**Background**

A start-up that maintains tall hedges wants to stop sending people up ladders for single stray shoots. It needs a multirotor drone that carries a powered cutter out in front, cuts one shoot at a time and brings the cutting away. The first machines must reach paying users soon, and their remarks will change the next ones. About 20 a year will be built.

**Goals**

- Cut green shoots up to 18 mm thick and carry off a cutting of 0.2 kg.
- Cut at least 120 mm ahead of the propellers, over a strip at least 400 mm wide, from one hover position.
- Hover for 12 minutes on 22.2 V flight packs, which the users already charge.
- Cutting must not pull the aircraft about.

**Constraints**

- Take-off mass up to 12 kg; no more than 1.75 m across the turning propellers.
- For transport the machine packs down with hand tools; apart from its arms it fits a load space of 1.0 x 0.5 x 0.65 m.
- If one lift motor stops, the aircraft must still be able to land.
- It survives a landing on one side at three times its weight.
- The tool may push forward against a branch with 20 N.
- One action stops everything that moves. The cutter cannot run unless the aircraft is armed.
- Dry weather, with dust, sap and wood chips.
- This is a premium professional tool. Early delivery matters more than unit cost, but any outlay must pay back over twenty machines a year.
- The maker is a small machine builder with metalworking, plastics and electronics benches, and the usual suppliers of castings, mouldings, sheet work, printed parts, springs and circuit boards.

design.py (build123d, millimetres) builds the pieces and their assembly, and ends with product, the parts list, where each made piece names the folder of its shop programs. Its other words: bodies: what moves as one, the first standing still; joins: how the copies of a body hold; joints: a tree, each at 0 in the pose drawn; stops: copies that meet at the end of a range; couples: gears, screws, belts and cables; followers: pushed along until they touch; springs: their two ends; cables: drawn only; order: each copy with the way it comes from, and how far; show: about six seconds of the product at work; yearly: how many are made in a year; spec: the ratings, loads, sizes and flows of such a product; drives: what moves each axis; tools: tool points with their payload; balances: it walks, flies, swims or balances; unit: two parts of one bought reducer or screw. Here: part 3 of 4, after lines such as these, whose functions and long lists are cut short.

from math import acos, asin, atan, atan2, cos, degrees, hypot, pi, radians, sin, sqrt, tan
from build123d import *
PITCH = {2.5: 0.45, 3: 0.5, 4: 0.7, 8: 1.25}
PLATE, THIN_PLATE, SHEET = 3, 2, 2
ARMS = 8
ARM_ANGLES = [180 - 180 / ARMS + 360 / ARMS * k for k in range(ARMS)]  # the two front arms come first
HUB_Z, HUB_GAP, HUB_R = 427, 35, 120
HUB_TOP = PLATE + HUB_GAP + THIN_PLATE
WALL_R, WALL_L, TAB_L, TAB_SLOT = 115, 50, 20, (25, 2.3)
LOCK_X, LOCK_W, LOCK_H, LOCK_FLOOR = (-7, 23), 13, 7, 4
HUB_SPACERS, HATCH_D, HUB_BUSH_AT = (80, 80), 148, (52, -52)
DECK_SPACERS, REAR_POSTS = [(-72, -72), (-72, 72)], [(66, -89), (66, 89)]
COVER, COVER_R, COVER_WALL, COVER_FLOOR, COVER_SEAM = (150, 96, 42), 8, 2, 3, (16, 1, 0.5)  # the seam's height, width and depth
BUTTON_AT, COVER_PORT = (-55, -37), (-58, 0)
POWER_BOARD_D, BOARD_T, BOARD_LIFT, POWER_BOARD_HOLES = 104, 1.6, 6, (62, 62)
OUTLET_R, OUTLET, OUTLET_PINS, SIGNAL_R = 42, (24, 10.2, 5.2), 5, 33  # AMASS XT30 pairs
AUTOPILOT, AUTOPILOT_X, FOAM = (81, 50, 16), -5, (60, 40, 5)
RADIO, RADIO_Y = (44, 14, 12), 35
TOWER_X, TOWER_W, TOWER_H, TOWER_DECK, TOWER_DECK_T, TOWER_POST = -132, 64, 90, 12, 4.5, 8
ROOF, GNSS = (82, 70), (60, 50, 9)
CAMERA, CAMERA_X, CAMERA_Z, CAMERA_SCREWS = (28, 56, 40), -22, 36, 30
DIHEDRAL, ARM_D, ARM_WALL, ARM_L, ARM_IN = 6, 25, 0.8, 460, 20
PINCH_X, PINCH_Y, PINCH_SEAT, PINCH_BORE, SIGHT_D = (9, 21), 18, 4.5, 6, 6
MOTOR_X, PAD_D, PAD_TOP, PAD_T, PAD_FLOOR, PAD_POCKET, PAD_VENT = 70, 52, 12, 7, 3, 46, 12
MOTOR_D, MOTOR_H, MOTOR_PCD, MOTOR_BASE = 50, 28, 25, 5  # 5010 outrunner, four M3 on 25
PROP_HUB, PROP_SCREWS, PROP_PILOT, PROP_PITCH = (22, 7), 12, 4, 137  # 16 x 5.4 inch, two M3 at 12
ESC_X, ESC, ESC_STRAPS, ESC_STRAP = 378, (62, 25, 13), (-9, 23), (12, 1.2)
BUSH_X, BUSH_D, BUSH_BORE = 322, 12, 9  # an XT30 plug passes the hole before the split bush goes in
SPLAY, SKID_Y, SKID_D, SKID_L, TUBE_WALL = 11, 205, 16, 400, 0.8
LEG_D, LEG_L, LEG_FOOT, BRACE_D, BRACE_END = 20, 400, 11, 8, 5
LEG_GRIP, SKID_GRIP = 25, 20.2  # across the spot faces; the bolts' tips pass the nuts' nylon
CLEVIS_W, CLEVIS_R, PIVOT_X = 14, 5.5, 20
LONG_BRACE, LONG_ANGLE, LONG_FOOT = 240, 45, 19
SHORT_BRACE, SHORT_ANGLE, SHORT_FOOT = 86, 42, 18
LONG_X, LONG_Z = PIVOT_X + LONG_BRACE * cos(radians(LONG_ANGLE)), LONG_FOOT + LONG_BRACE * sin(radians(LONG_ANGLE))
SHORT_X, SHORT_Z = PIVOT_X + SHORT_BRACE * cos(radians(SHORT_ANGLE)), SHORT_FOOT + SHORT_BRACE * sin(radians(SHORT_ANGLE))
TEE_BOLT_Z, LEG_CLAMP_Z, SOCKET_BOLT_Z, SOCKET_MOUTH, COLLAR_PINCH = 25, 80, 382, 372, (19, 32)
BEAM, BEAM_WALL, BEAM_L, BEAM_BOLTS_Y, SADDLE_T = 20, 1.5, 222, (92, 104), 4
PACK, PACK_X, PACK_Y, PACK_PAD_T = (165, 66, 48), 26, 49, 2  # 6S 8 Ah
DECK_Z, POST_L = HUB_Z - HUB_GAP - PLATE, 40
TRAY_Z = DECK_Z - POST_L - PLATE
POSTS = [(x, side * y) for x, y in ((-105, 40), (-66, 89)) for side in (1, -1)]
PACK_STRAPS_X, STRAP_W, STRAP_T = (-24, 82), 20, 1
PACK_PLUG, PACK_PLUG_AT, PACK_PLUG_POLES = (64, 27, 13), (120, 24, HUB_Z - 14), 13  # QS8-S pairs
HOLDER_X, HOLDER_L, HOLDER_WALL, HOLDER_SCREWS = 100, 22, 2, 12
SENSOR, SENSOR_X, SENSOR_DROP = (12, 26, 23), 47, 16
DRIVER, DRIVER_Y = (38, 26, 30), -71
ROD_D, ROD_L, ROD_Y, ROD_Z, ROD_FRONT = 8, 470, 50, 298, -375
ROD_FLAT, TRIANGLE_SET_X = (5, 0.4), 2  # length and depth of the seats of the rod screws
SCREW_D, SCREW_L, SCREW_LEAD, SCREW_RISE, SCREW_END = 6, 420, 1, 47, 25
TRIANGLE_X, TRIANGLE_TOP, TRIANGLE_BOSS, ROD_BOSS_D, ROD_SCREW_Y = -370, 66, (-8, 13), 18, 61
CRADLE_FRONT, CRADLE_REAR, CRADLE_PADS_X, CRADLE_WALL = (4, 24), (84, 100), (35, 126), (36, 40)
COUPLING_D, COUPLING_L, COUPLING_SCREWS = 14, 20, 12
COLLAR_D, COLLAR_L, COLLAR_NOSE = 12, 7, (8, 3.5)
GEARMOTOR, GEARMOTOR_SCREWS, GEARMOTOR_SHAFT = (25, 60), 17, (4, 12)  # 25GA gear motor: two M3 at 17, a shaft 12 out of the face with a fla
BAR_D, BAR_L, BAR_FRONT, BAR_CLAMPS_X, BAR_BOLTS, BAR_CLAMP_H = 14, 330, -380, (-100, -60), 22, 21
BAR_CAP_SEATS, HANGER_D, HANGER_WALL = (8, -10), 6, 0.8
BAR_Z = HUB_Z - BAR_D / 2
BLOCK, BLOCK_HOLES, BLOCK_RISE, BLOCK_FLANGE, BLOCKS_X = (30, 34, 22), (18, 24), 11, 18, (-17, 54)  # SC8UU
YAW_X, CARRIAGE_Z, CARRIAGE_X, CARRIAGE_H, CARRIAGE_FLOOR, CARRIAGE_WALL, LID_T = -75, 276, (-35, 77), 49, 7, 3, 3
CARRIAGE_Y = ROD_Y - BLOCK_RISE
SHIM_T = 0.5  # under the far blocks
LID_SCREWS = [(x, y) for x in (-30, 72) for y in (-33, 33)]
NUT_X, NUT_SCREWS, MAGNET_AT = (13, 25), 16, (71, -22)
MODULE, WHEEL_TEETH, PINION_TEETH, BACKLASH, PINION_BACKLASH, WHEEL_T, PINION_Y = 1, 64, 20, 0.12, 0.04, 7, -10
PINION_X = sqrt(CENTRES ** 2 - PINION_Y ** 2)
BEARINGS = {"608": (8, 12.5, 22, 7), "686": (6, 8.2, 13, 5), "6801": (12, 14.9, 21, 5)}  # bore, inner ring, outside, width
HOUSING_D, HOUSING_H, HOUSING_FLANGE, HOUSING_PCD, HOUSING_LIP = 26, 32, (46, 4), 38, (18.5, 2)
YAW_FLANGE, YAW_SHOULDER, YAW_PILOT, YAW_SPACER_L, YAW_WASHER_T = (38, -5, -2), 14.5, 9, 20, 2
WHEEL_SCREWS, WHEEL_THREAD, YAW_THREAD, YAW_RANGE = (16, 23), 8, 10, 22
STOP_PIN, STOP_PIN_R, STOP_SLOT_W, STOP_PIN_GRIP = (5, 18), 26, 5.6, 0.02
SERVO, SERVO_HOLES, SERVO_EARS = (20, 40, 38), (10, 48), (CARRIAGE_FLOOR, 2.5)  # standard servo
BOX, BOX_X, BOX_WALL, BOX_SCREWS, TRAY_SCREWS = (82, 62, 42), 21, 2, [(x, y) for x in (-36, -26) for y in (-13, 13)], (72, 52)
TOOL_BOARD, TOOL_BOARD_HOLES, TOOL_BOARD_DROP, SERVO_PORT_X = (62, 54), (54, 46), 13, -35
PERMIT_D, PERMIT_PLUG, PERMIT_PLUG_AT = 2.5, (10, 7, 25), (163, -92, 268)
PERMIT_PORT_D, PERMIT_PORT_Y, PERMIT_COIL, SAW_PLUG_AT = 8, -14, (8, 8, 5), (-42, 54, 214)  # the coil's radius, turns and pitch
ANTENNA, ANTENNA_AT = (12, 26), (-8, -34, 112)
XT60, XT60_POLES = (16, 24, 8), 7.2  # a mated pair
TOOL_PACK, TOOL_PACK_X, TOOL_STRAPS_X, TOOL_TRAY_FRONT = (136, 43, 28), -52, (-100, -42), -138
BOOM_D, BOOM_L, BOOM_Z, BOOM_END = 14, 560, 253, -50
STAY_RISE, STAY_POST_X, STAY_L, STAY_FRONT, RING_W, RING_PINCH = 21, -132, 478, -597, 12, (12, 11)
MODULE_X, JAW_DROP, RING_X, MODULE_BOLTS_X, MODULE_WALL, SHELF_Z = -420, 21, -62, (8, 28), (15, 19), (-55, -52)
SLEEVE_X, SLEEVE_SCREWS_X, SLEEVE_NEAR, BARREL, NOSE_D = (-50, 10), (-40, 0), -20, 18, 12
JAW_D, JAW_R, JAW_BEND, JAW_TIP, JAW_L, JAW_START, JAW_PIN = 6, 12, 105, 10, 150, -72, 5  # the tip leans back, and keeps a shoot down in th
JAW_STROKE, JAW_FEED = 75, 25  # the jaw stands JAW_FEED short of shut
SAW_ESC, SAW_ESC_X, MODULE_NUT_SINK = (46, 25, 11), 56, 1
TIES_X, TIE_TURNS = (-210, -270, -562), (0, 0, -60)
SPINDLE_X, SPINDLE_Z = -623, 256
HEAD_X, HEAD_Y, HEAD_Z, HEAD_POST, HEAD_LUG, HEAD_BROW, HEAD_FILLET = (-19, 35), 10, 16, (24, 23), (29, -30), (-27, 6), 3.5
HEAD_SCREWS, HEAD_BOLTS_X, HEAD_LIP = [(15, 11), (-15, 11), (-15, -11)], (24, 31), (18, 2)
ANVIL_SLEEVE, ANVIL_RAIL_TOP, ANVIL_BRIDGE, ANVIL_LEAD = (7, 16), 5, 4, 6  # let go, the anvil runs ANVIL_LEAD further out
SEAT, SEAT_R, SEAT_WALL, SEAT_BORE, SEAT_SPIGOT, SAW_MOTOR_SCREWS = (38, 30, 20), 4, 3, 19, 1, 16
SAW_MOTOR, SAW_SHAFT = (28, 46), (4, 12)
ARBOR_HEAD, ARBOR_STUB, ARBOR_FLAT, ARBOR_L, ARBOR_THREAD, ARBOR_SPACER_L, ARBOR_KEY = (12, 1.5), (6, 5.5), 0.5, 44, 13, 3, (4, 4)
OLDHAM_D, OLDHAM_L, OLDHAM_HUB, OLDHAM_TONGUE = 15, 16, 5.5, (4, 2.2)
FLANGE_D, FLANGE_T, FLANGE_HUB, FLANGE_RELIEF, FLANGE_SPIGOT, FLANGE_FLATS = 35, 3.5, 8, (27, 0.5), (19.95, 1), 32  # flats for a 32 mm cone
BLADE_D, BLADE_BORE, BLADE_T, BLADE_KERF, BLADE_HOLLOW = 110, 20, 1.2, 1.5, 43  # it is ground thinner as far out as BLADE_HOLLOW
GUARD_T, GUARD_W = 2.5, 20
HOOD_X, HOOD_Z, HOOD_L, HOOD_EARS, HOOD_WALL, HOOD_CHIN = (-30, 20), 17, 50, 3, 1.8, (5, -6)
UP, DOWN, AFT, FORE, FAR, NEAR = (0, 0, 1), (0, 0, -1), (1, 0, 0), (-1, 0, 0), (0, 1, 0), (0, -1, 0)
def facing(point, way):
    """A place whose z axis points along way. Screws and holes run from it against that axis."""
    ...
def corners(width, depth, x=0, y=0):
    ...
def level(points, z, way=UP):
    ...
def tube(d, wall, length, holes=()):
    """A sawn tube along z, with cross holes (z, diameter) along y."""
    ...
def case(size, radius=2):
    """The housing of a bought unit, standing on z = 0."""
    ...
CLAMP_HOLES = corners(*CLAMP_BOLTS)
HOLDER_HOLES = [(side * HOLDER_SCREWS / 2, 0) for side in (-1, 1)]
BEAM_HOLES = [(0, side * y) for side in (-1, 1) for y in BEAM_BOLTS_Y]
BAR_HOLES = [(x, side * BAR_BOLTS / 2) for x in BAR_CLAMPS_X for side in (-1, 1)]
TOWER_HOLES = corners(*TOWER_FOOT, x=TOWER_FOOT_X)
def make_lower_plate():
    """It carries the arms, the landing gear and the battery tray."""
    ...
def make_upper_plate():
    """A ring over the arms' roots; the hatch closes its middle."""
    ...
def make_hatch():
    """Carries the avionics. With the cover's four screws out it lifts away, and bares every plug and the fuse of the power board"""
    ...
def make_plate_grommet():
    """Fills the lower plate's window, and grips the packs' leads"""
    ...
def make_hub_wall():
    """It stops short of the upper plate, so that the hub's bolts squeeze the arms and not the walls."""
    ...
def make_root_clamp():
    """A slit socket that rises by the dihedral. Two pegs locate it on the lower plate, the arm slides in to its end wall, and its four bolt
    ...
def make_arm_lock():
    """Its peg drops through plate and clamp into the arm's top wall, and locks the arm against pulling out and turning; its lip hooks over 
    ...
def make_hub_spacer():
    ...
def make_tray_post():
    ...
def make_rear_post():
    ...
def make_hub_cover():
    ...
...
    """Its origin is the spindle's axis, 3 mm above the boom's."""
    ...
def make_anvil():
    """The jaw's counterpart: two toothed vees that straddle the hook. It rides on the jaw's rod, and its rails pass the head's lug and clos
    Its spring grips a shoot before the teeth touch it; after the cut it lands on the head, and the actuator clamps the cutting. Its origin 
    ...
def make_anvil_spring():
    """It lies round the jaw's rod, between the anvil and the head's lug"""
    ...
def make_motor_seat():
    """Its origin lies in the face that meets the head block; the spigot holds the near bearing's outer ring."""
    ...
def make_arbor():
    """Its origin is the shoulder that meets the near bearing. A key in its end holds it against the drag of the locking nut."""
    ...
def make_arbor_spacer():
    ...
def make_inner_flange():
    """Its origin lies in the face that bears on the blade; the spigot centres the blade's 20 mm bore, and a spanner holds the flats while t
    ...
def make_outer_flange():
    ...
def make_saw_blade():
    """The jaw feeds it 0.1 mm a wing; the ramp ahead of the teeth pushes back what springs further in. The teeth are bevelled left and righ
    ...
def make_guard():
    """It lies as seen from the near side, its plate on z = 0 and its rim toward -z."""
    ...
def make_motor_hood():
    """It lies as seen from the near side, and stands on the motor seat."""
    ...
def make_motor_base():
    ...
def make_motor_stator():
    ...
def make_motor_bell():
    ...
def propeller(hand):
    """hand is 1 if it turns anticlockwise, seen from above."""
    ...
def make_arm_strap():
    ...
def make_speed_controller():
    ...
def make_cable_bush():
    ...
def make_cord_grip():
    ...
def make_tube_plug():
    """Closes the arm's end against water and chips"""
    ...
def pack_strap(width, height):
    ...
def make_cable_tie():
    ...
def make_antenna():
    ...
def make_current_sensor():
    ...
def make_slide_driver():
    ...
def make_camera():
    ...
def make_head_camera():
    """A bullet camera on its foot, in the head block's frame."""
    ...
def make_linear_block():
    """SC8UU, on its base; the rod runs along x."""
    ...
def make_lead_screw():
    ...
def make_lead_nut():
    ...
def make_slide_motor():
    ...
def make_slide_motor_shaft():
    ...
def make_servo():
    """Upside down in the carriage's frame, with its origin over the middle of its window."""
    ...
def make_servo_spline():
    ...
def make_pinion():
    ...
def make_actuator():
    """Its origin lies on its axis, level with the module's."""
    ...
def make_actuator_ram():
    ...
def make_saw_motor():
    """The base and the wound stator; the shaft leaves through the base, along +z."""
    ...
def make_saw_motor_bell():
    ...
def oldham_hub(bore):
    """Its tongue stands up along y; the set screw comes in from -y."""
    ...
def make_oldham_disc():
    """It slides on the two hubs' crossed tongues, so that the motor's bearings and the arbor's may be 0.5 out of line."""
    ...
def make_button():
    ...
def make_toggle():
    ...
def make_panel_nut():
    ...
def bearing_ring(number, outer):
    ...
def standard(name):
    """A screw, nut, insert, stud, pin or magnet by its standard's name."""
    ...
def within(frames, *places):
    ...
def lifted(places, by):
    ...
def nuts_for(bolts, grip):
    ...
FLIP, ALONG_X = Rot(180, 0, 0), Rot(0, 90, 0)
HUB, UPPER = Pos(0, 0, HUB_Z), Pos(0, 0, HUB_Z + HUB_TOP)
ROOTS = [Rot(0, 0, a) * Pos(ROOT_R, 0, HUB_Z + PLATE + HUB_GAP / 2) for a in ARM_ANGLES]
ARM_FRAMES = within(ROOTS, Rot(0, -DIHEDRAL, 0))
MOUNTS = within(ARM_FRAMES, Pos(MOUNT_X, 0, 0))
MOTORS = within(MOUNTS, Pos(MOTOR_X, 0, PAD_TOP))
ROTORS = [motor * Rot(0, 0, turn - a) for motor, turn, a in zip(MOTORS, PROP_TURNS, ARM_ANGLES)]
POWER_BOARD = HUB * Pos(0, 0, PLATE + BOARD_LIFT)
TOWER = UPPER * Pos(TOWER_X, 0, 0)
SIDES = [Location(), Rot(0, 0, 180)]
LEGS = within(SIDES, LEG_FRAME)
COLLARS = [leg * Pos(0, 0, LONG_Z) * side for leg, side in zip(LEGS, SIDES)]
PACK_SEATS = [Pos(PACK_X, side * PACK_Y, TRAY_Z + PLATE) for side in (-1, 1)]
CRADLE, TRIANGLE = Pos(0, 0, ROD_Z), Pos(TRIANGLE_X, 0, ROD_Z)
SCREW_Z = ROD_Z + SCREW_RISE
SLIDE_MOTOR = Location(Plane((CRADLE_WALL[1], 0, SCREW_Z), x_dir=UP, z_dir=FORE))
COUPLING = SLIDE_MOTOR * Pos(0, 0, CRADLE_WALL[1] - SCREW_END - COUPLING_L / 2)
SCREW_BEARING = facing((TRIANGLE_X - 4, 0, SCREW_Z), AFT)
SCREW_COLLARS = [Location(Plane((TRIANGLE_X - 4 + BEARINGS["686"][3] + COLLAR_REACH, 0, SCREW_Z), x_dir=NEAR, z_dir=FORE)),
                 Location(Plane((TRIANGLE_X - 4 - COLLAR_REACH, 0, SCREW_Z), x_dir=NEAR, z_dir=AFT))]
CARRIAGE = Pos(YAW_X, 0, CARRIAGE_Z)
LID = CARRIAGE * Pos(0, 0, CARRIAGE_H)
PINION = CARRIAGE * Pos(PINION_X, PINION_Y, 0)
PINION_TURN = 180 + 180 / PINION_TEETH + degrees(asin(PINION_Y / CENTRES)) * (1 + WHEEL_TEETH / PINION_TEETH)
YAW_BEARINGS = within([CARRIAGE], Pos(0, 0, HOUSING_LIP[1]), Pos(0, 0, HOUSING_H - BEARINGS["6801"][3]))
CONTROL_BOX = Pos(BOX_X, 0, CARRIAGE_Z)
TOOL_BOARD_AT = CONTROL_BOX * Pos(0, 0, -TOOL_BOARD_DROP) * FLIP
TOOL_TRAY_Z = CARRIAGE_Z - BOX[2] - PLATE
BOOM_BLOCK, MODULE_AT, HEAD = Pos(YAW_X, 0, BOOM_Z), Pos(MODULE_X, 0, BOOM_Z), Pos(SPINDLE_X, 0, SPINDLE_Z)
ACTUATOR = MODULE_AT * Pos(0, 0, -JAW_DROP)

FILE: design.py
RAM, ANVIL = ACTUATOR * Pos(-JAW_FEED, 0, 0), Pos(SPINDLE_X + ANVIL_X, 0, BOOM_Z - JAW_DROP)
ANVIL_SPRING = ANVIL * Pos(ANVIL_SLEEVE[1], 0, 0) * ALONG_X
RINGS = [MODULE_AT * Pos(RING_X, 0, 0), Pos(STAY_POST_X, 0, BOOM_Z) * FLIP]
STAY_Z = BOOM_Z + STAY_RISE
SPINDLE, HEAD_SIDE = HEAD * Rot(-90, 0, 0), HEAD * Rot(90, 0, 0)
MOTOR_SEAT = SPINDLE * Pos(0, 0, -HEAD_Y)
SAW_MOTOR_AT = MOTOR_SEAT * Pos(0, 0, -SEAT[2])
ARBOR = MOTOR_SEAT * Pos(0, 0, SEAT_SPIGOT)
SAW_BEARINGS = within([ARBOR], Location(), Pos(0, 0, BEARINGS["608"][3] + ARBOR_SPACER_L))
OLDHAM = ARBOR * Pos(0, 0, -ARBOR_HEAD[1] - OLDHAM_L / 2)
OLDHAM_HUBS = [OLDHAM * Rot(0, 0, 90) * FLIP * Pos(0, 0, -OLDHAM_L / 2), OLDHAM * Pos(0, 0, -OLDHAM_L / 2)]  # the arbor's and the motor's
BLADE_Y = HEAD_Y - HEAD_LIP[1] + FLANGE_HUB + FLANGE_T
BLADE = SPINDLE * Pos(0, 0, BLADE_Y)


def brace_places(x, foot, angle):
    return within(LEGS, *[Pos(side * x, 0, foot) * Rot(0, side * (angle - 90), 0) * Pos(0, 0, -BRACE_END) for side in (-1, 1)])


PLACES = {
    "Lower plate": [HUB], "Plate grommet": [HUB], "Upper plate": lifted([UPPER], -THIN_PLATE), "Hatch": lifted([UPPER], -THIN_PLATE),
    "Hub wall": [Rot(0, 0, 360 / ARMS * k) * Location(Plane((WALL_R - THIN_PLATE / 2, 0, HUB_Z + PLATE + HUB_GAP / 2), x_dir=FAR, z_dir=AFT)) for k in range(ARMS)],
    "Root clamp": ROOTS,
    "Arm lock": lifted(ROOTS, HUB_GAP / 2 + THIN_PLATE),
    "Hub spacer": level(corners(*HUB_SPACERS), HUB_Z + PLATE) + level(DECK_SPACERS, HUB_Z - HUB_GAP),
    "Hub cover": [UPPER], "Safety button": [UPPER * Pos(*BUTTON_AT, COVER[2])],
    "Power board": [POWER_BOARD], "Board spacer": level(corners(*POWER_BOARD_HOLES), HUB_Z + PLATE),
    "Outlet plug": [POWER_BOARD * Rot(0, 0, a) * Pos(OUTLET_R - 2 + OUTLET[0] / 2, 0, BOARD_T) for a in ARM_ANGLES],
    "Foam pad": [UPPER * Pos(AUTOPILOT_X, 0, 0)], "Flight controller": [UPPER * Pos(AUTOPILOT_X, 0, FOAM[2])],
    "Receiver": [UPPER * Pos(0, -RADIO_Y, 0)], "Telemetry radio": [UPPER * Pos(0, RADIO_Y, 0)],
    "Tower": [TOWER], "Roof": [TOWER * Pos(0, 0, TOWER_H)], "Satellite receiver": [TOWER * Pos(0, 0, TOWER_H + THIN_PLATE)],
    "Camera": [TOWER * Pos(CAMERA_X, 0, CAMERA_Z)],
    "Arm tube": within(ARM_FRAMES, Pos(-ARM_IN, 0, 0)), "Cable bush": within(ARM_FRAMES, Pos(BUSH_X, 0, -ARM_D / 2)) + level([HUB_BUSH_AT], HUB_Z),
    "Tube plug": within(ARM_FRAMES, facing((ARM_L - ARM_IN, 0, 0), AFT)), "Front motor mount": MOUNTS[:2], "Motor mount": MOUNTS[2:],
    "Motor base": MOTORS, "Motor stator": MOTORS, "Motor bell": ROTORS,
    "Left propeller": lifted(ROTORS[::2], MOTOR_H), "Right propeller": lifted(ROTORS[1::2], MOTOR_H),
    "Propeller cap": lifted(ROTORS, MOTOR_H + PROP_HUB[1]),
    "Speed controller": within(ARM_FRAMES, Pos(ESC_X, 0, 0)), "Arm strap": within(ARM_FRAMES, *[Pos(ESC_X + x, 0, 0) for x in ESC_STRAPS]),
    "Gear beam": [HUB * Pos(0, 0, -BEAM / 2)], "Leg socket": within(SIDES, SOCKET_FRAME),
    "Leg": lifted(LEGS, LEG_FOOT), "Skid": within(LEGS, Pos(-SKID_L / 2, 0, 0) * ALONG_X), "Tee": LEGS,
    "Leg collar": COLLARS, "Leg clamp": lifted(LEGS, LEG_CLAMP_Z),
    "Skid clamp": within(LEGS, Pos(-SHORT_X, 0, 0), Pos(SHORT_X, 0, 0)),
    "Skid cap": within(LEGS, *within(SIDES[::-1], Pos(SKID_L / 2, 0, 0))),
    "Long brace": brace_places(LONG_X, LONG_FOOT, LONG_ANGLE), "Short brace": brace_places(SHORT_X, SHORT_FOOT, SHORT_ANGLE),
    "Deck": [Pos(0, 0, DECK_Z)], "Battery tray": [Pos(0, 0, TRAY_Z)], "Tray post": level(POSTS, TRAY_Z + PLATE), "Rear post": level(REAR_POSTS, TRAY_Z + PLATE),
    "Pack pad": PACK_SEATS, "Flight pack": lifted(PACK_SEATS, PACK_PAD_T),
    "Pack strap": [Pos(x, side * PACK_Y, TRAY_Z + (PLATE + PACK_PAD_T + PACK[2]) / 2) for side in (-1, 1) for x in PACK_STRAPS_X],
    "Plug holder": [HUB * Pos(HOLDER_X, 0, 0)], "Pack plug": [Pos(PACK_PLUG_AT[0], side * PACK_PLUG_AT[1], PACK_PLUG_AT[2] - PACK_PLUG[2] / 2) for side in (-1, 1)],
    "Current sensor": [HUB * Pos(SENSOR_X, 0, 0) * FLIP], "Permit plug": [Pos(*PERMIT_PLUG_AT)],
    "Slide driver": [Pos(PACK_STRAPS_X[1], DRIVER_Y, TRAY_Z) * FLIP], "Home switch": [Pos(YAW_X + MAGNET_AT[0], MAGNET_AT[1] - 1, TRAY_Z) * FLIP],
    "Cradle": [CRADLE], "Triangle": [TRIANGLE], "Guide rod": [Pos(ROD_FRONT, side * ROD_Y, ROD_Z) * ALONG_X * Rot(0, 0, 90 - 90 * side) for side in (-1, 1)],
    "Slide motor": [SLIDE_MOTOR], "Slide motor shaft": [SLIDE_MOTOR], "Coupling": [COUPLING], "Lead screw": [COUPLING * Pos(0, 0, COUPLING_L / 2)],
    "Screw collar": SCREW_COLLARS, "Screw bearing outer": [SCREW_BEARING], "Screw bearing inner": [SCREW_BEARING],
    "Bar": [Location(Plane((BAR_FRONT, 0, BAR_Z), x_dir=FAR, z_dir=AFT))], "Bar clamp": [Pos(x, 0, BAR_Z) for x in BAR_CLAMPS_X],
    "Bar cap": [Pos(TRIANGLE_X, 0, BAR_Z)], "Hanger": [TRIANGLE * Pos(0, 0, TRIANGLE_TOP)],
    "Carriage": [CARRIAGE], "Carriage lid": [LID],
    "Front plate": [CARRIAGE * Location(Plane((CARRIAGE_X[0], 0, 0), x_dir=NEAR, z_dir=FORE))],
    "Linear block": [Pos(YAW_X + x, side * CARRIAGE_Y, ROD_Z) * Rot(-90 * side, 0, 0) for side in (-1, 1) for x in BLOCKS_X],
    "Block shim": [Pos(YAW_X + x, CARRIAGE_Y - SHIM_T, ROD_Z) * Rot(-90, 0, 0) for x in BLOCKS_X],
    "Lead nut": [Location(Plane((YAW_X + NUT_X[0], 0, SCREW_Z), x_dir=FAR, z_dir=FORE))],
    "Yaw housing": [CARRIAGE], "Yaw bearing outer": YAW_BEARINGS, "Yaw bearing inner": YAW_BEARINGS, "Yaw shaft": [CARRIAGE],
    "Yaw spacer": lifted(YAW_BEARINGS[:1], BEARINGS["6801"][3]), "Yaw washer": lifted([CARRIAGE], HOUSING_H),
    "Yaw wheel": lifted([CARRIAGE], YAW_FLANGE[1] - WHEEL_T),
    "Yaw servo": [CARRIAGE * Pos(PINION_X, 0, 0)], "Servo spline": [PINION], "Pinion": [PINION * Rot(0, 0, PINION_TURN)],
    "Control box": [CONTROL_BOX], "Tool board": [TOOL_BOARD_AT], "Arming switch": [CONTROL_BOX * BOX_SWITCH], "Cord grip": [CONTROL_BOX * PERMIT_PORT],
    "Panel nut": [UPPER * Pos(*BUTTON_AT, COVER[2]), CONTROL_BOX * BOX_SWITCH],
    "Tool receiver": [CONTROL_BOX * Pos(20, -BOX[1] / 2, -BOX[2] / 2) * Rot(90, 0, 0)],
    "Box grommet": [CONTROL_BOX * Pos(0, BOX[1] / 2, -BOX[2]) * Rot(90, 0, 0)], "Antenna": [Pos(*ANTENNA_AT)],
    "Tool tray": [Pos(BOX_X, 0, TOOL_TRAY_Z)], "Tool pack": [Pos(TOOL_PACK_X, 0, TOOL_TRAY_Z) * FLIP],
    "Tool strap": [Pos(x, 0, TOOL_TRAY_Z + (PLATE - TOOL_PACK[2]) / 2) for x in TOOL_STRAPS_X],
    "Tool plug": [Pos(TOOL_TRAY_FRONT + 8.5, 0, TOOL_TRAY_Z) * FLIP], "Saw plug": [Pos(*SAW_PLUG_AT) * Rot(0, 0, 90) * Pos(0, 0, -XT60[2] / 2)],
    "Boom block": [BOOM_BLOCK], "Boom": [Pos(BOOM_FRONT, 0, BOOM_Z) * ALONG_X], "Cable tie": [Pos(x, 0, BOOM_Z) * Rot(turn, 0, 0) for x, turn in zip(TIES_X, TIE_TURNS)],
    "Module collar": RINGS[:1], "Stay post": RINGS[1:], "Module frame": [MODULE_AT], "Actuator sleeve": [MODULE_AT],
    "Jaw actuator": [ACTUATOR], "Actuator ram": [RAM], "Jaw": [RAM * Pos(JAW_START, 0, 0)], "Anvil": [ANVIL], "Anvil spring": [ANVIL_SPRING],
    "Saw controller": [MODULE_AT * Pos(SAW_ESC_X, 0, SHELF_Z[0]) * FLIP],
    "Head block": [HEAD], "Head camera": [HEAD], "Motor seat": [MOTOR_SEAT], "Saw motor": [SAW_MOTOR_AT], "Saw motor bell": [SAW_MOTOR_AT],
    "Motor hood": lifted([HEAD_SIDE], HEAD_Y + SEAT[2]), "Guard": lifted([HEAD_SIDE], -HEAD_Y),
    "Arbor": [ARBOR], "Saw bearing outer": SAW_BEARINGS, "Saw bearing inner": SAW_BEARINGS, "Arbor spacer": lifted([ARBOR], BEARINGS["608"][3]),
    "Arbor hub": OLDHAM_HUBS[:1], "Oldham disc": [OLDHAM], "Motor hub": OLDHAM_HUBS[1:],
    "Inner flange": [BLADE], "Saw blade": lifted([BLADE], (BLADE_T - BLADE_KERF) / 2), "Outer flange": lifted([BLADE], BLADE_T),
}

CLAMP_BOLT_SEATS = within(ROOTS, *level(CLAMP_HOLES, HUB_GAP / 2 + THIN_PLATE))
LOCK_BOLT_SEATS = lifted(PLACES["Arm lock"], LOCK_FLOOR)

BEAM_BOLT_SEATS, BAR_BOLT_SEATS = level(BEAM_HOLES, HUB_Z + PLATE), level(BAR_HOLES, HUB_Z + PLATE)
BOARD_BOLT_SEATS = within([POWER_BOARD], *level(corners(*POWER_BOARD_HOLES), BOARD_T))
TOWER_BOLT_SEATS = within([TOWER], *level(TOWER_HOLES, TOWER_DECK))
PIVOTS = [(side * x, z) for x, z in ((PIVOT_X, SHORT_Z), (SHORT_X, SHORT_FOOT), (PIVOT_X, LONG_Z), (LONG_X, LONG_FOOT)) for side in (-1, 1)]
BRACE_BOLT_SEATS = [leg * seat for leg, aft in zip(LEGS, (1, -1)) for seat in near_face(PIVOTS + [(aft * COLLAR_PINCH[0], LONG_Z + COLLAR_PINCH[1])], -CLEVIS_W / 2)]
LEG_BOLT_SEATS = within(LEGS, *near_face([(0, z) for z in (TEE_BOLT_Z, LEG_CLAMP_Z, SOCKET_BOLT_Z)], -LEG_GRIP / 2))
SKID_BOLT_SEATS = within(LEGS, *near_face([(x, 0) for x in (-SHORT_X, 0, SHORT_X)], -SKID_GRIP / 2))
ROD_SEATS = within([CRADLE], *rod_screws(sum(CRADLE_FRONT) / 2)) + within([TRIANGLE], *rod_screws(TRIANGLE_SET_X))
RING_BOLT_SEATS = [facing((at.position.X, -RING_PINCH[1] / 2, BOOM_Z + side * RING_PINCH[0]), NEAR) for at, side in zip(RINGS, (1, -1))]
MODULE_BOLT_SEATS = within([MODULE_AT], *near_face([(x, 0) for x in MODULE_BOLTS_X], -BOOM_D / 2))

# name: (standard, places)
FASTENERS = {
    "Clamp bolt": ("ISO4762 M3x45", CLAMP_BOLT_SEATS),
    "Lock bolt": ("ISO4762 M3x8", LOCK_BOLT_SEATS),
    "Hub nut": ("CLINCH M3", nuts_for(CLAMP_BOLT_SEATS, HUB_TOP) + nuts_for(LOCK_BOLT_SEATS, LOCK_FLOOR + THIN_PLATE)),
    "Beam bolt": ("ISO4762 M4x35", BEAM_BOLT_SEATS), "Beam nut": ("ISO10511 M4", nuts_for(BEAM_BOLT_SEATS, PLATE + BEAM + SADDLE_T)),
    "Bar bolt": ("ISO4762 M3x30", BAR_BOLT_SEATS), "Bar nut": ("ISO10511 M3", nuts_for(BAR_BOLT_SEATS, PLATE + BAR_CLAMP_H)),
    "Board bolt": ("ISO4762 M3x16", BOARD_BOLT_SEATS), "Board nut": ("ISO10511 M3", nuts_for(BOARD_BOLT_SEATS, BOARD_T + BOARD_LIFT + PLATE)),
    "Tower bolt": ("ISO4762 M3x16", TOWER_BOLT_SEATS), "Tower nut": ("CLINCH M3", nuts_for(TOWER_BOLT_SEATS, TOWER_DECK + THIN_PLATE)),
    "Spacer screw": ("ISO7380 M3x10", level(corners(*HUB_SPACERS), HUB_Z, DOWN) + level(DECK_SPACERS + REAR_POSTS, HUB_Z + PLATE)),
    "Deck screw": ("ISO7380 M3x10", level(DECK_SPACERS, DECK_Z, DOWN)),
    "Holder screw": ("TAPPING 2.9x9.5", within(PLACES["Plug holder"], *level(HOLDER_HOLES, PLATE))),
    "Post screw": ("ISO7380 M3x10", level(POSTS, DECK_Z + PLATE)), "Tray screw": ("ISO7380 M3x10", level(POSTS + REAR_POSTS, TRAY_Z, DOWN)),
    "Cover screw": ("ISO4762 M3x12", within([UPPER], *level(corners(*HUB_SPACERS), COVER_FLOOR))),
    "Roof screw": ("TAPPING 2.9x9.5", within([TOWER], *level(ROOF_HOLES, TOWER_H + THIN_PLATE))),
    "Camera screw": ("ISO4762 M3x8", within([TOWER], *level(CAMERA_HOLES, CAMERA_Z - 3, DOWN))),
    "Pinch screw": ("ISO4762 M3x12", within(MOUNTS, *level(PINCH_HOLES, PINCH_SEAT))),
    "Motor screw": ("ISO7380 M3x8", within(MOUNTS, *level(MOTOR_HOLES, PAD_TOP - PAD_FLOOR, DOWN))),
    "Propeller screw": ("ISO4762 M3x14", within(ROTORS, *level(PROP_HOLES, MOTOR_H + PROP_HUB[1] + SHEET))),
    "Brace bolt": ("ISO7380 M3x20", BRACE_BOLT_SEATS), "Brace nut": ("ISO10511 M3", nuts_for(BRACE_BOLT_SEATS, CLEVIS_W)),
    "Leg bolt": ("ISO7380 M3x30", LEG_BOLT_SEATS), "Leg nut": ("ISO10511 M3", nuts_for(LEG_BOLT_SEATS, LEG_GRIP)),
    "Skid bolt": ("ISO7380 M3x25", SKID_BOLT_SEATS), "Skid nut": ("ISO10511 M3", nuts_for(SKID_BOLT_SEATS, SKID_GRIP)),
    "Cradle insert": ("INSERT M3x4", level(CRADLE_HOLES, TRAY_Z)), "Cradle screw": ("ISO10642 M3x8", level(CRADLE_HOLES, TRAY_Z + PLATE)),
    "Rod insert": ("INSERT M3x4", ROD_SEATS), "Rod screw": ("ISO4762 M3x8", lifted(ROD_SEATS, ROD_Y + ROD_D / 2 - ROD_FLAT[1] + 8 - ROD_SCREW_Y)),
    "Slide motor screw": ("ISO10642 M3x8", within([CRADLE], *GEARMOTOR_HOLES)),
    "Coupling screw": ("ISO4026 M3x5", [COUPLING * hole * Pos(0, 0, r + 5 - COUPLING_D / 2) for hole, r in zip(COUPLING_HOLES, (1.5, SCREW_D / 2))]),
    "Collar screw": ("ISO4026 M3x4", within(SCREW_COLLARS, COLLAR_HOLE * Pos(0, 0, 4 - (COLLAR_D - SCREW_D) / 2))),
    "Hanger insert": ("INSERT M4x6", PLACES["Hanger"]), "Hanger screw": ("ISO4762 M4x70", lifted(PLACES["Bar cap"], BAR_CAP_SEATS[0])),
    "Block insert": ("INSERT M3x4", within([CARRIAGE], *BLOCK_SEATS)), "Block screw": ("ISO4762 M3x25", within([CARRIAGE], *BLOCK_HEADS)),
    "Lid screw": ("TAPPING 2.9x9.5", within([LID], *level(LID_SCREWS, LID_T))),
    "Front screw": ("TAPPING 2.9x9.5", lifted(within([CARRIAGE], *FRONT_SEATS), SHEET)),
    "Lid insert": ("INSERT M3x4", within([LID], *NUT_SEATS)), "Lead nut screw": ("ISO4762 M3x8", lifted(within([LID], *NUT_SEATS), 3)),
    "Home magnet": ("MAGNET 6x3", within([LID], *level([MAGNET_AT], LID_T + 2))),
    "Housing screw": ("ISO7380 M3x12", within([CARRIAGE], *level(HOUSING_HOLES, 0, DOWN))),
    "Wheel screw": ("ISO10642 M3x16", within([CARRIAGE], *level(corners(*WHEEL_SCREWS), YAW_FLANGE[2]))),
    "Stop pin": ("ISO8734 {}x{}".format(*STOP_PIN), within(PLACES["Yaw wheel"], STOP_PIN_HOLE * Pos(0, 0, -WHEEL_T))),
    "Yaw screw": ("ISO7380 M4x10", lifted([CARRIAGE], HOUSING_H + YAW_WASHER_T)),
    "Servo screw": ("TAPPING 2.9x9.5", within([CARRIAGE], *level(SERVO_SEATS, sum(SERVO_EARS)))),
    "Pinion screw": ("ISO7380 M3x8", within([PINION], facing((0, 0, -12), DOWN))),
    "Box insert": ("INSERT M3x4", within([CARRIAGE], *level(BOX_HOLES, 0))), "Box screw": ("ISO4762 M3x12", within([CARRIAGE], *level(BOX_HOLES, CARRIAGE_FLOOR))),
    "Tool board screw": ("TAPPING 2.9x9.5", within([TOOL_BOARD_AT], *level(corners(*TOOL_BOARD_HOLES), BOARD_T))),
    "Tool tray screw": ("TAPPING 2.9x9.5", level(corners(*TRAY_SCREWS, x=BOX_X), TOOL_TRAY_Z, DOWN)),
    "Boom pinch screw": ("ISO4762 M3x20", within([BOOM_BLOCK], *BOOM_PINCH_SEATS)),
    "Ring bolt": ("ISO7380 M3x16", RING_BOLT_SEATS), "Ring nut": ("ISO10511 M3", nuts_for(RING_BOLT_SEATS, RING_PINCH[1])),
    "Module bolt": ("ISO7380 M3x30", MODULE_BOLT_SEATS), "Module nut": ("ISO10511 M3", nuts_for(MODULE_BOLT_SEATS, BOOM_D / 2 + MODULE_WALL[1] - MODULE_NUT_SINK)),
    "Sleeve insert": ("INSERT M3x4", within([MODULE_AT], *SLEEVE_SEATS, SLEEVE_SET)),
    "Sleeve screw": ("ISO4762 M3x8", lifted(within([MODULE_AT], *SLEEVE_SEATS), MODULE_WALL[1] - MODULE_WALL[0])),
    "Actuator screw": ("ISO4762 M3x12", lifted([MODULE_AT * SLEEVE_SET], SLEEVE_NEAR + BARREL / 2 + 12)),
    "Jaw screw": ("ISO4762 M2.5x10", [RAM * facing((JAW_START - JAW_PIN, -4.5, 0), NEAR)]),
    "Stay": (f"ROD M3x{STAY_L}", [facing((STAY_FRONT, 0, STAY_Z), FORE)]),
    "Stay nut": ("ISO4032 M3", [HEAD * HEAD_STAY, facing((STAY_POST_X - RING_W / 2, 0, STAY_Z), FORE), facing((STAY_POST_X + RING_W / 2, 0, STAY_Z), AFT)]),
    "Head bolt": ("ISO7380 M3x20", within([HEAD], *near_face([(x, BOOM_DROP) for x in HEAD_BOLTS_X], -HEAD_Y))),
    "Hood screw": ("ISO4762 M3x35", within([HEAD], *near_face(HEAD_SCREWS[:2], -HEAD_Y - SEAT[2] - HOOD_EARS))),
    "Seat screw": ("ISO4762 M3x30", within([HEAD], *near_face(HEAD_SCREWS[2:], -HEAD_Y - SEAT[2]))),
    "Guard screw": ("ISO7380 M3x8", within([HEAD], *[facing((x, HEAD_Y + GUARD_T, z), FAR) for x, z in HEAD_SCREWS])),
    "Saw motor screw": ("ISO10642 M3x8", within([SAW_MOTOR_AT], *level(SAW_MOTOR_HOLES, SEAT_WALL))),
    "Arbor screw": ("ISO4026 M3x5", [hub * facing((0, ARBOR_FLAT - d / 2 - 5, OLDHAM_HUB / 2), NEAR) for hub, d in zip(OLDHAM_HUBS, (ARBOR_STUB[0], SAW_SHAFT[0]))]),
    "Blade nut": ("ISO10511 M8", lifted([BLADE], BLADE_T + FLANGE_T)),
    "Head camera screw": ("ISO7380 M3x8", lifted([HEAD * HEAD_LOOKOUT], 3)),
}
PLACES.update({name: places for name, (_, places) in FASTENERS.items()})


def each(name, piece=None):
    piece = piece or standard(FASTENERS[name][0])
    return [place * piece for place in PLACES[name]]


if __name__ == "__main__":
    assembly = Compound(children=[
        *each("Lower plate", make_lower_plate()),  # Lower plate
        *each("Plate grommet", make_plate_grommet()),  # Plate grommet
        *each("Upper plate", make_upper_plate()),  # Upper plate
        *each("Hatch", make_hatch()),  # Hatch
        *each("Hub wall", make_hub_wall()),  # Hub wall
        *each("Root clamp", make_root_clamp()),  # Root clamp
        *each("Arm lock", make_arm_lock()),  # Arm lock
        *each("Hub spacer", make_hub_spacer()),  # Hub spacer
        *each("Hub cover", make_hub_cover()),  # Hub cover
        *each("Safety button", make_button()),  # Safety button
        *each("Power board", make_power_board()),  # Power board
        *each("Board spacer", tube(6, 1.4, BOARD_LIFT)),  # Board spacer
        *each("Outlet plug", case(OUTLET, 1)),  # Outlet plug
        *each("Foam pad", make_foam_pad()),  # Foam pad
        *each("Flight controller", case(AUTOPILOT, 6)),  # Flight controller
        *each("Receiver", case(RADIO)),  # Receiver
        *each("Telemetry radio", case(RADIO)),  # Telemetry radio
        *each("Tower", make_tower()),  # Tower
        *each("Roof", make_roof()),  # Roof
        *each("Satellite receiver", case(GNSS, 8)),  # Satellite receiver
        *each("Camera", make_camera()),  # Camera
        *each("Arm tube", make_arm_tube()),  # Arm tube
        *each("Cable bush", make_cable_bush()),  # Cable bush
        *each("Tube plug", make_tube_plug()),  # Tube plug
        *each("Front motor mount", make_motor_mount()),  # Front motor mount
        *each("Motor mount", make_motor_mount()),  # Motor mount
        *each("Motor base", make_motor_base()),  # Motor base
        *each("Motor stator", make_motor_stator()),  # Motor stator
        *each("Motor bell", make_motor_bell()),  # Motor bell
        *each("Left propeller", propeller(1)),  # Left propeller
        *each("Right propeller", propeller(-1)),  # Right propeller
        *each("Propeller cap", make_propeller_cap()),  # Propeller cap
        *each("Speed controller", make_speed_controller()),  # Speed controller
        *each("Arm strap", make_arm_strap()),  # Arm strap
        *each("Gear beam", make_gear_beam()),  # Gear beam
        *each("Leg socket", make_leg_socket()),  # Leg socket
        *each("Leg", make_leg()),  # Leg
        *each("Skid", make_skid()),  # Skid
        *each("Tee", make_tee()),  # Tee
        *each("Leg collar", make_leg_collar()),  # Leg collar
        *each("Leg clamp", make_leg_clamp()),  # Leg clamp
        *each("Skid clamp", make_skid_clamp()),  # Skid clamp
        *each("Skid cap", make_skid_cap()),  # Skid cap
        *each("Long brace", make_long_brace()),  # Long brace
        *each("Short brace", make_short_brace()),  # Short brace
        *each("Deck", make_deck()),  # Deck
        *each("Battery tray", make_battery_tray()),  # Battery tray
        *each("Tray post", make_tray_post()),  # Tray post
        *each("Rear post", make_rear_post()),  # Rear post
        *each("Pack pad", make_pack_pad()),  # Pack pad
        *each("Flight pack", case(PACK, 6)),  # Flight pack
        *each("Pack strap", pack_strap(PACK[1], PACK[2] + PACK_PAD_T + PLATE)),  # Pack strap
        *each("Plug holder", make_plug_holder()),  # Plug holder
        *each("Pack plug", case(PACK_PLUG)),  # Pack plug
        *each("Current sensor", make_current_sensor()),  # Current sensor
        *each("Permit plug", case(PERMIT_PLUG, 1)),  # Permit plug
        *each("Slide driver", make_slide_driver()),  # Slide driver
        *each("Home switch", case((10, 12, 9), 1)),  # Home switch
        *each("Cradle", make_cradle()),  # Cradle
        *each("Triangle", make_triangle()),  # Triangle
        *each("Guide rod", make_guide_rod()),  # Guide rod
        *each("Slide motor", make_slide_motor()),  # Slide motor
        *each("Slide motor shaft", make_slide_motor_shaft()),  # Slide motor shaft
        *each("Coupling", make_coupling()),  # Coupling
        *each("Lead screw", make_lead_screw()),  # Lead screw
        *each("Screw collar", make_screw_collar()),  # Screw collar
        *each("Screw bearing outer", bearing_ring("686", True)),  # Screw bearing outer
        *each("Screw bearing inner", bearing_ring("686", False)),  # Screw bearing inner
        *each("Bar", make_bar()),  # Bar
        *each("Bar clamp", make_bar_clamp()),  # Bar clamp
        *each("Bar cap", make_bar_cap()),  # Bar cap
        *each("Hanger", make_hanger()),  # Hanger
        *each("Carriage", make_carriage()),  # Carriage
        *each("Carriage lid", make_carriage_lid()),  # Carriage lid
        *each("Front plate", make_front_plate()),  # Front plate
        *each("Linear block", make_linear_block()),  # Linear block
        *each("Block shim", make_block_shim()),  # Block shim
        *each("Lead nut", make_lead_nut()),  # Lead nut
        *each("Yaw housing", make_yaw_housing()),  # Yaw housing
        *each("Yaw bearing outer", bearing_ring("6801", True)),  # Yaw bearing outer
        *each("Yaw bearing inner", bearing_ring("6801", False)),  # Yaw bearing inner
        *each("Yaw shaft", make_yaw_shaft()),  # Yaw shaft
        *each("Yaw spacer", make_yaw_spacer()),  # Yaw spacer
        *each("Yaw washer", make_yaw_washer()),  # Yaw washer
        *each("Yaw wheel", make_yaw_wheel()),  # Yaw wheel
        *each("Yaw servo", make_servo()),  # Yaw servo
        *each("Servo spline", make_servo_spline()),  # Servo spline
        *each("Pinion", make_pinion()),  # Pinion
        *each("Control box", make_control_box()),  # Control box
        *each("Tool board", make_tool_board()),  # Tool board
        *each("Arming switch", make_toggle()),  # Arming switch
        *each("Cord grip", make_cord_grip()),  # Cord grip
        *each("Panel nut", make_panel_nut()),  # Panel nut
        *each("Tool receiver", case((30, 38, 10), 3)),  # Tool receiver
        *each("Box grommet", make_box_grommet()),  # Box grommet
        *each("Antenna", make_antenna()),  # Antenna
        *each("Tool tray", make_tool_tray()),  # Tool tray
        *each("Tool pack", case(TOOL_PACK, 5)),  # Tool pack
        *each("Tool strap", pack_strap(TOOL_PACK[1], TOOL_PACK[2] + PLATE)),  # Tool strap
        *each("Tool plug", case(XT60)),  # Tool plug
        *each("Saw plug", case(XT60)),  # Saw plug
        *each("Boom block", make_boom_block()),  # Boom block
        *each("Boom", make_boom()),  # Boom
        *each("Cable tie", make_cable_tie()),  # Cable tie
        *each("Module collar", make_module_collar()),  # Module collar
        *each("Stay post", make_stay_post()),  # Stay post
        *each("Module frame", make_module_frame()),  # Module frame
        *each("Actuator sleeve", make_actuator_sleeve()),  # Actuator sleeve
        *each("Jaw actuator", make_actuator()),  # Jaw actuator
        *each("Actuator ram", make_actuator_ram()),  # Actuator ram
        *each("Jaw", make_jaw()),  # Jaw
        *each("Anvil", make_anvil()),  # Anvil
        *each("Anvil spring", make_anvil_spring()),  # Anvil spring
        *each("Saw controller", case(SAW_ESC, 3)),  # Saw controller
        *each("Head block", make_head_block()),  # Head block
        *each("Head camera", make_head_camera()),  # Head camera
        *each("Motor seat", make_motor_seat()),  # Motor seat
        *each("Saw motor", make_saw_motor()),  # Saw motor
        *each("Saw motor bell", make_saw_motor_bell()),  # Saw motor bell
        *each("Motor hood", make_motor_hood()),  # Motor hood
        *each("Guard", make_guard()),  # Guard
        *each("Arbor", make_arbor()),  # Arbor
        *each("Saw bearing outer", bearing_ring("608", True)),  # Saw bearing outer
        *each("Saw bearing inner", bearing_ring("608", False)),  # Saw bearing inner
        *each("Arbor spacer", make_arbor_spacer()),  # Arbor spacer
        *each("Arbor hub", oldham_hub(ARBOR_STUB[0])),  # Arbor hub
        *each("Oldham disc", make_oldham_disc()),  # Oldham disc
        *each("Motor hub", oldham_hub(SAW_SHAFT[0])),  # Motor hub
        *each("Inner flange", make_inner_flange()),  # Inner flange
        *each("Saw blade", make_saw_blade()),  # Saw blade
        *each("Outer flange", make_outer_flange()),  # Outer flange
        *each("Clamp bolt"),  # Clamp bolt
        *each("Lock bolt"),  # Lock bolt
        *each("Hub nut"),  # Hub nut
        *each("Beam bolt"),  # Beam bolt
        *each("Beam nut"),  # Beam nut
        *each("Bar bolt"),  # Bar bolt
        *each("Bar nut"),  # Bar nut
        *each("Board bolt"),  # Board bolt
        *each("Board nut"),  # Board nut
        *each("Tower bolt"),  # Tower bolt
        *each("Tower nut"),  # Tower nut
        *each("Spacer screw"),  # Spacer screw
        *each("Deck screw"),  # Deck screw
        *each("Holder screw"),  # Holder screw
        *each("Post screw"),  # Post screw
        *each("Tray screw"),  # Tray screw
        *each("Cover screw"),  # Cover screw
        *each("Roof screw"),  # Roof screw
        *each("Camera screw"),  # Camera screw
        *each("Pinch screw"),  # Pinch screw
        *each("Motor screw"),  # Motor screw
        *each("Propeller screw"),  # Propeller screw
        *each("Brace bolt"),  # Brace bolt
        *each("Brace nut"),  # Brace nut
        *each("Leg bolt"),  # Leg bolt
        *each("Leg nut"),  # Leg nut
        *each("Skid bolt"),  # Skid bolt
        *each("Skid nut"),  # Skid nut
        *each("Cradle insert"),  # Cradle insert
        *each("Cradle screw"),  # Cradle screw
        *each("Rod insert"),  # Rod insert
        *each("Rod screw"),  # Rod screw
        *each("Slide motor screw"),  # Slide motor screw
        *each("Coupling screw"),  # Coupling screw
        *each("Collar screw"),  # Collar screw
        *each("Hanger insert"),  # Hanger insert
        *each("Hanger screw"),  # Hanger screw
        *each("Block insert"),  # Block insert
        *each("Block screw"),  # Block screw
        *each("Lid screw"),  # Lid screw
        *each("Front screw"),  # Front screw
        *each("Lid insert"),  # Lid insert
        *each("Lead nut screw"),  # Lead nut screw
        *each("Home magnet"),  # Home magnet
        *each("Housing screw"),  # Housing screw
        *each("Wheel screw"),  # Wheel screw
        *each("Stop pin"),  # Stop pin
        *each("Yaw screw"),  # Yaw screw
        *each("Servo screw"),  # Servo screw
        *each("Pinion screw"),  # Pinion screw
        *each("Box insert"),  # Box insert
        *each("Box screw"),  # Box screw
        *each("Tool board screw"),  # Tool board screw
        *each("Tool tray screw"),  # Tool tray screw
        *each("Boom pinch screw"),  # Boom pinch screw
        *each("Ring bolt"),  # Ring bolt
        *each("Ring nut"),  # Ring nut
        *each("Module bolt"),  # Module bolt
        *each("Module nut"),  # Module nut
        *each("Sleeve insert"),  # Sleeve insert
        *each("Sleeve screw"),  # Sleeve screw
        *each("Actuator screw"),  # Actuator screw
        *each("Jaw screw"),  # Jaw screw
        *each("Stay"),  # Stay
        *each("Stay nut"),  # Stay nut
        *each("Head bolt"),  # Head bolt
        *each("Hood screw"),  # Hood screw
        *each("Seat screw"),  # Seat screw
        *each("Guard screw"),  # Guard screw
        *each("Saw motor screw"),  # Saw motor screw
        *each("Arbor screw"),  # Arbor screw
        *each("Blade nut"),  # Blade nut
        *each("Head camera screw"),  # Head camera screw
    ])


# ---------------------------------------------------------------- the product
def every(*names):
    return [f"{name}-{k + 1}" for name in names for k in range(len(PLACES[name]))]


def made(material, finish, *names):
    return {name: {"folder": name.lower().replace(" ", "_"), "material": material, "finish": finish} for name in names}


def bought(what, finish, grams, **more):
    return {"bought": what, "finish": finish, "grams": grams, **more}


def female(d, points, z0, z1):
    return [{"male": False, "d": d, "pitch": PITCH[d], "from": [x, y, z0], "to": [x, y, z1]} for x, y in points]


def oldham_thread(bore):
    return [{"male": False, "d": 3, "pitch": PITCH[3], "from": [0, -OLDHAM_D / 2, OLDHAM_HUB / 2], "to": [0, -bore / 2, OLDHAM_HUB / 2]}]


def panel_thread(male, z0, z1):
    return [{"male": male, "d": 7, "pitch": 0.75, "from": [0, 0, z0], "to": [0, 0, z1]}]


ALUMINIUM, STRONG_ALUMINIUM, LAMINATE, STAINLESS = "aluminium 6061-T6", "aluminium 7075-T6", "phenolic laminate", "stainless steel 303"
CARBON, BLACK, SLATE, GREY, GREEN, RED = "#26272d plastic", "#17171b plastic", "#34364a plastic", "#b4b8c6 plastic", "#12a857 plastic", "#ee2448 plastic"
BLACK_ANODISED, ORANGE_ANODISED = "#2b2c36 anodised aluminium", "#e2653a anodised aluminium"
ROTOR_MOTOR, GEAR_MOTOR = "brushless outrunner motor 5010, 340 rpm/V, 22.2 V 600 W", "gear motor 25GA 24 V 8 W, 900 rpm, with Hall encoder"
SAW_DRIVE, JAW_DRIVE = "brushless outrunner motor 2846, 550 rpm/V, 14.8 V 400 W", f"linear actuator 12 V 8 W, {JAW_STROKE} mm stroke, 100 N, with potentiometer"
YAW_DRIVE, SCREW_SET = "standard brushless servo 11 to 16.8 V, 7 N m, steel gears, 25-tooth spline", f"lead screw Tr6x{SCREW_LEAD} x {SCREW_L} with brass flange nut"

PIECES = {
    **made(ALUMINIUM, BLACK_ANODISED, "Lower plate", "Upper plate"),
    **made(LAMINATE, CARBON, "Hatch", "Roof", "Deck", "Battery tray", "Tool tray"),
    **made(LAMINATE, SLATE, "Hub wall"),
    **made("PA12", SLATE, "Root clamp", "Hub cover", "Leg socket", "Triangle"),
    **made("PA12", BLACK, "Tower", "Leg clamp", "Tee", "Skid clamp", "Bar clamp", "Control box", "Module frame", "Plug holder", "Anvil"),
    **made("PA12", GREY, "Leg collar", "Skid cap", "Bar cap", "Module collar", "Stay post", "Motor hood"),
    **made("PA12", GREEN, "Cradle", "Carriage", "Carriage lid", "Actuator sleeve"),
    **made("PA12", RED, "Arm lock", "Guard"),
    **made(ALUMINIUM, BLACK_ANODISED, "Arm tube", "Motor mount", "Hub spacer", "Tray post", "Rear post", "Propeller cap", "Gear beam", "Leg", "Skid", "Long brace", "Short brace", "Bar", "Hanger"),
    "Front motor mount": {"folder": "motor_mount", "material": ALUMINIUM, "finish": ORANGE_ANODISED},
    **made(ALUMINIUM, "aluminium", "Boom", "Boom block", "Head block", "Motor seat", "Front plate", "Coupling", "Screw collar", "Yaw housing", "Yaw spacer", "Yaw washer"),
    **made(STRONG_ALUMINIUM, "aluminium", "Yaw shaft", "Arbor spacer", "Inner flange", "Outer flange"),
    **made(STAINLESS, "stainless steel", "Arbor"),
    **made("stainless steel 304", "blackened steel", "Jaw"),
    **made("stainless steel 304", "stainless steel", "Anvil spring", "Block shim"),
    **made("stainless steel 420", "stainless steel", "Saw blade"),
    **made("hardened shaft steel", "blackened steel", "Guide rod"),
    **made(STRONG_ALUMINIUM, BLACK_ANODISED, "Yaw wheel"),

    **made("foam", "black foam", "Foam pad"),
    **made("rubber EPDM", "black rubber", "Pack pad", "Plate grommet", "Box grommet"),
    **made("FR4", "green plastic", "Power board", "Tool board"),
    "Motor base": bought(ROTOR_MOTOR, BLACK_ANODISED, 24, threads=female(3, [(x - MOTOR_X, y) for x, y in MOTOR_HOLES], 0, MOTOR_BASE)),
    "Motor stator": bought(ROTOR_MOTOR, "copper", 76),
    "Motor bell": bought(ROTOR_MOTOR, BLACK_ANODISED, 55, threads=female(3, PROP_HOLES, MOTOR_H, MOTOR_H - 7)),
    "Left propeller": bought("carbon propeller 16 x 5.4, anticlockwise", CARBON, 26),
    "Right propeller": bought("carbon propeller 16 x 5.4, clockwise", CARBON, 26),
    "Speed controller": bought("brushless speed controller 40 A, 6S", "white plastic", 35),
    "Arm strap": bought("hook-and-loop strap 12 mm", "#40424e fabric", 1, material="fabric"),
    "Pack strap": bought("hook-and-loop battery strap 20 mm", "black fabric", 5, material="fabric"),
    "Tool strap": bought("hook-and-loop battery strap 20 mm, short", "black fabric", 4, material="fabric"),
    "Cable tie": bought("cable tie 2.5 x 100", "white plastic", 0.3, material="PA6"),
    "Cable bush": bought(f"split rubber snap grommet {BUSH_BORE} x {BUSH_D}", "black rubber", 0.3, material="rubber"),
    "Cord grip": bought(f"split strain-relief bush for a hole of {PERMIT_PORT_D} mm", BLACK, 0.3, material="PA6"),
    "Tube plug": bought("end plug for tube 25 x 0.8", BLACK, 1.5, material="ABS"),
    "Board spacer": bought("nylon spacer 6 x 3.2 x 6", "white plastic", 0.2, material="PA6"),
    "Outlet plug": bought("AMASS XT30PW socket with its plug, 30 A peak", "yellow plastic", 3),
    "Pack plug": bought("QS8-S anti-spark plug pair, 110 A continuous, 300 A peak", BLACK, 48),
    "Tool plug": bought("AMASS XT60 plug pair, 60 A", "yellow plastic", 7), "Saw plug": bought("AMASS XT60 plug pair, 60 A", "yellow plastic", 7),
    "Permit plug": bought("JST SM plug pair, two poles, 3 A", "white plastic", 2),
    "Flight pack": bought("lithium-polymer battery 22.2 V 8 Ah 25 C, with protection and thermistor", "#141b52 plastic", 1100),
    "Tool pack": bought("lithium-polymer battery 14.8 V 4 Ah 25 C, with protection and thermistor", "#c5283c plastic", 380),
    "Current sensor": bought("Hall current sensor 250 A, 5 V", BLACK, 12),
    "Flight controller": bought("flight controller 5 V 2 W, with inertial unit, barometer and 14 outputs", BLACK, 38),
    "Receiver": bought("radio receiver 2.4 GHz, 5 V 0.3 W", BLACK, 12),
    "Telemetry radio": bought("telemetry and video radio 5 V 2 W", BLACK, 18),
    "Tool receiver": bought("radio receiver 2.4 GHz for the tool, 5 V 0.3 W", "#1f35c4 plastic", 14),
    "Antenna": bought("sleeve antenna 2.4 GHz on its lead", GREY, 4),
    "Satellite receiver": bought("satellite receiver with compass, 5 V 0.5 W", BLACK, 32),
    "Camera": bought("camera 5 V 2 W", "#565b68 plastic", 70, threads=female(3, [(0, y) for _, y in CAMERA_HOLES], 0, 7)),
    "Head camera": bought("bullet camera with transmitter, 5 V 1 W", "#2a2226 plastic", 12),
    "Safety button": bought("latching push-button switch, two poles, 30 V 1 A, with M7 x 0.75 bush", "white plastic", 3, threads=panel_thread(True, -2, 3)),
    "Arming switch": bought("toggle switch 30 V 3 A with M7 x 0.75 bush", "steel", 5, threads=panel_thread(True, -2, 5)),
    "Panel nut": bought("panel nut M7 x 0.75", "steel", 0.6, threads=panel_thread(False, 0, 2)),
    "Slide driver": bought("DC servo driver 24 V 3 A, with encoder and home inputs", BLACK, 35),
    "Home switch": bought("Hall switch 5 V", BLACK, 2),
    "Slide motor": bought(GEAR_MOTOR, "steel", 93, threads=female(3, [(0, -GEARMOTOR_SCREWS / 2), (0, GEARMOTOR_SCREWS / 2)], 0, -6)),
    "Slide motor shaft": bought(GEAR_MOTOR, "steel", 1.7),
    "Lead screw": bought(SCREW_SET, "stainless steel", 72, material="stainless steel 304"), "Lead nut": bought(SCREW_SET, "brass", 8, material="brass C360"),
    "Linear block": bought("linear ball bearing block SC8UU", "aluminium", 52),
    "Screw bearing outer": {"bought": "BEARING 686"}, "Screw bearing inner": {"bought": "BEARING 686"},
    "Yaw bearing outer": {"bought": "BEARING 6801"}, "Yaw bearing inner": {"bought": "BEARING 6801"},
    "Saw bearing outer": {"bought": "BEARING 608"}, "Saw bearing inner": {"bought": "BEARING 608"},
    "Yaw servo": bought(YAW_DRIVE, BLACK, 80), "Servo spline": bought(YAW_DRIVE, "steel", 2, threads=female(3, [(0, 0)], -8, -2)),
    "Pinion": bought("servo pinion, module 1, 20 teeth, 25-tooth spline", "steel", 17, material="steel C45"),
    "Jaw actuator": bought(JAW_DRIVE, "#24222e plastic", 70),
    "Actuator ram": bought(JAW_DRIVE, "blackened steel", 13, threads=[{"male": False, "d": 2.5, "pitch": PITCH[2.5], "from": [JAW_START - JAW_PIN, 3, 0], "to": [JAW_START - JAW_PIN, 5.5, 0]}]),
    "Saw controller": bought("brushless speed controller 40 A, 4S, with governor, brake and 5 V outlet", BLACK, 30),
    "Saw motor": bought(SAW_DRIVE, BLACK_ANODISED, 62, threads=female(3, SAW_MOTOR_HOLES, 0, -6)), "Saw motor bell": bought(SAW_DRIVE, BLACK_ANODISED, 43),
    "Arbor hub": bought(f"Oldham coupling hub {OLDHAM_D} mm, bore {ARBOR_STUB[0]}, 0.8 N m", "aluminium", 2.5, material=ALUMINIUM, threads=oldham_thread(ARBOR_STUB[0])),
    "Motor hub": bought(f"Oldham coupling hub {OLDHAM_D} mm, bore {SAW_SHAFT[0]}, 0.8 N m", "aluminium", 2.7, material=ALUMINIUM, threads=oldham_thread(SAW_SHAFT[0])),
    "Oldham disc": bought(f"Oldham coupling disc {OLDHAM_D} mm, 0.8 N m", BLACK, 0.8, material="acetal (POM)"),
    **{name: {"bought": what} for name, (what, _) in FASTENERS.items()},
    **{name: {"bought": FASTENERS[name][0], "finish": "stainless steel"} for name in ("Brace bolt", "Leg bolt", "Skid bolt", "Rod screw", "Block screw", "Stay", "Module bolt", "Head bolt")},
    "Stop pin": bought("hardened and ground dowel pin ISO 8734, {} m6 x {}".format(*STOP_PIN), "steel", 2.8, material="steel 100Cr6"),
}

NUMBERS = range(1, ARMS + 1)
PROPELLERS = [f"{('Right', 'Left')[k % 2]} propeller-{(k + 1) // 2}" for k in NUMBERS]
MOUNT_COPIES = every("Front motor mount", "Motor mount")
LOWER_NUTS, LOCK_NUTS = every("Hub nut")[:-ARMS], every("Hub nut")[-ARMS:]
INNER_BOLTS, OUTER_BOLTS = [[bolt for k, bolt in enumerate(every("Clamp bolt")) if side * CLAMP_HOLES[k % 4][0] > 0] for side in (-1, 1)]


def share(name, k, parts=ARMS):
    """The copies of a piece that belong to arm or leg k."""
    count = len(PLACES[name]) // parts
    return every(name)[(k - 1) * count:k * count]


BODIES = {
    "frame": [],
    **{f"rotor {k}": [f"Motor bell-{k}", PROPELLERS[k - 1], f"Propeller cap-{k}", *share("Propeller screw", k)] for k in NUMBERS},
    "lead screw": every("Lead screw", "Slide motor shaft", "Coupling", "Coupling screw", "Screw collar", "Collar screw", "Screw bearing inner"),
    "carriage": every("Carriage", "Carriage lid", "Front plate", "Linear block", "Block shim", "Lead nut", "Yaw housing", "Yaw bearing outer", "Yaw servo", "Control box", "Tool board",
                      "Arming switch", "Cord grip", "Tool receiver", "Antenna", "Box grommet", "Tool tray", "Tool pack", "Tool strap", "Tool plug", "Saw plug",
                      "Block insert", "Block screw", "Lid screw", "Front screw", "Lid insert", "Lead nut screw", "Home magnet", "Housing screw", "Servo screw",
                      "Box insert", "Box screw", "Tool board screw", "Tool tray screw") + ["Panel nut-2"],
    "pinion": every("Servo spline", "Pinion", "Pinion screw"),
    "boom": every("Yaw shaft", "Yaw bearing inner", "Yaw spacer", "Yaw washer", "Yaw screw", "Yaw wheel", "Stop pin", "Wheel screw", "Boom block", "Boom pinch screw", "Boom", "Cable tie",
                  "Module collar", "Stay post", "Ring bolt", "Ring nut", "Module frame", "Module bolt", "Module nut", "Actuator sleeve", "Sleeve insert", "Sleeve screw",
                  "Actuator screw", "Jaw actuator", "Saw controller", "Stay", "Stay nut", "Head block", "Head bolt", "Head camera", "Head camera screw", "Motor seat",
                  "Saw motor", "Saw motor screw", "Seat screw", "Motor hood", "Hood screw", "Guard", "Guard screw", "Saw bearing outer", "Anvil spring"),
    "jaw": every("Actuator ram", "Jaw", "Jaw screw"),
    "anvil": every("Anvil"),
    "spindle": every("Saw motor bell", "Motor hub", "Oldham disc", "Arbor hub", "Arbor", "Arbor screw", "Saw bearing inner", "Arbor spacer", "Inner flange", "Saw blade", "Outer flange", "Blade nut"),
}


def joined(how, copies, hosts):
    """Each copy with its host; the hosts share the copies evenly."""
    return [[copy, hosts[k * len(hosts) // len(copies)], how] for k, copy in enumerate(copies)]
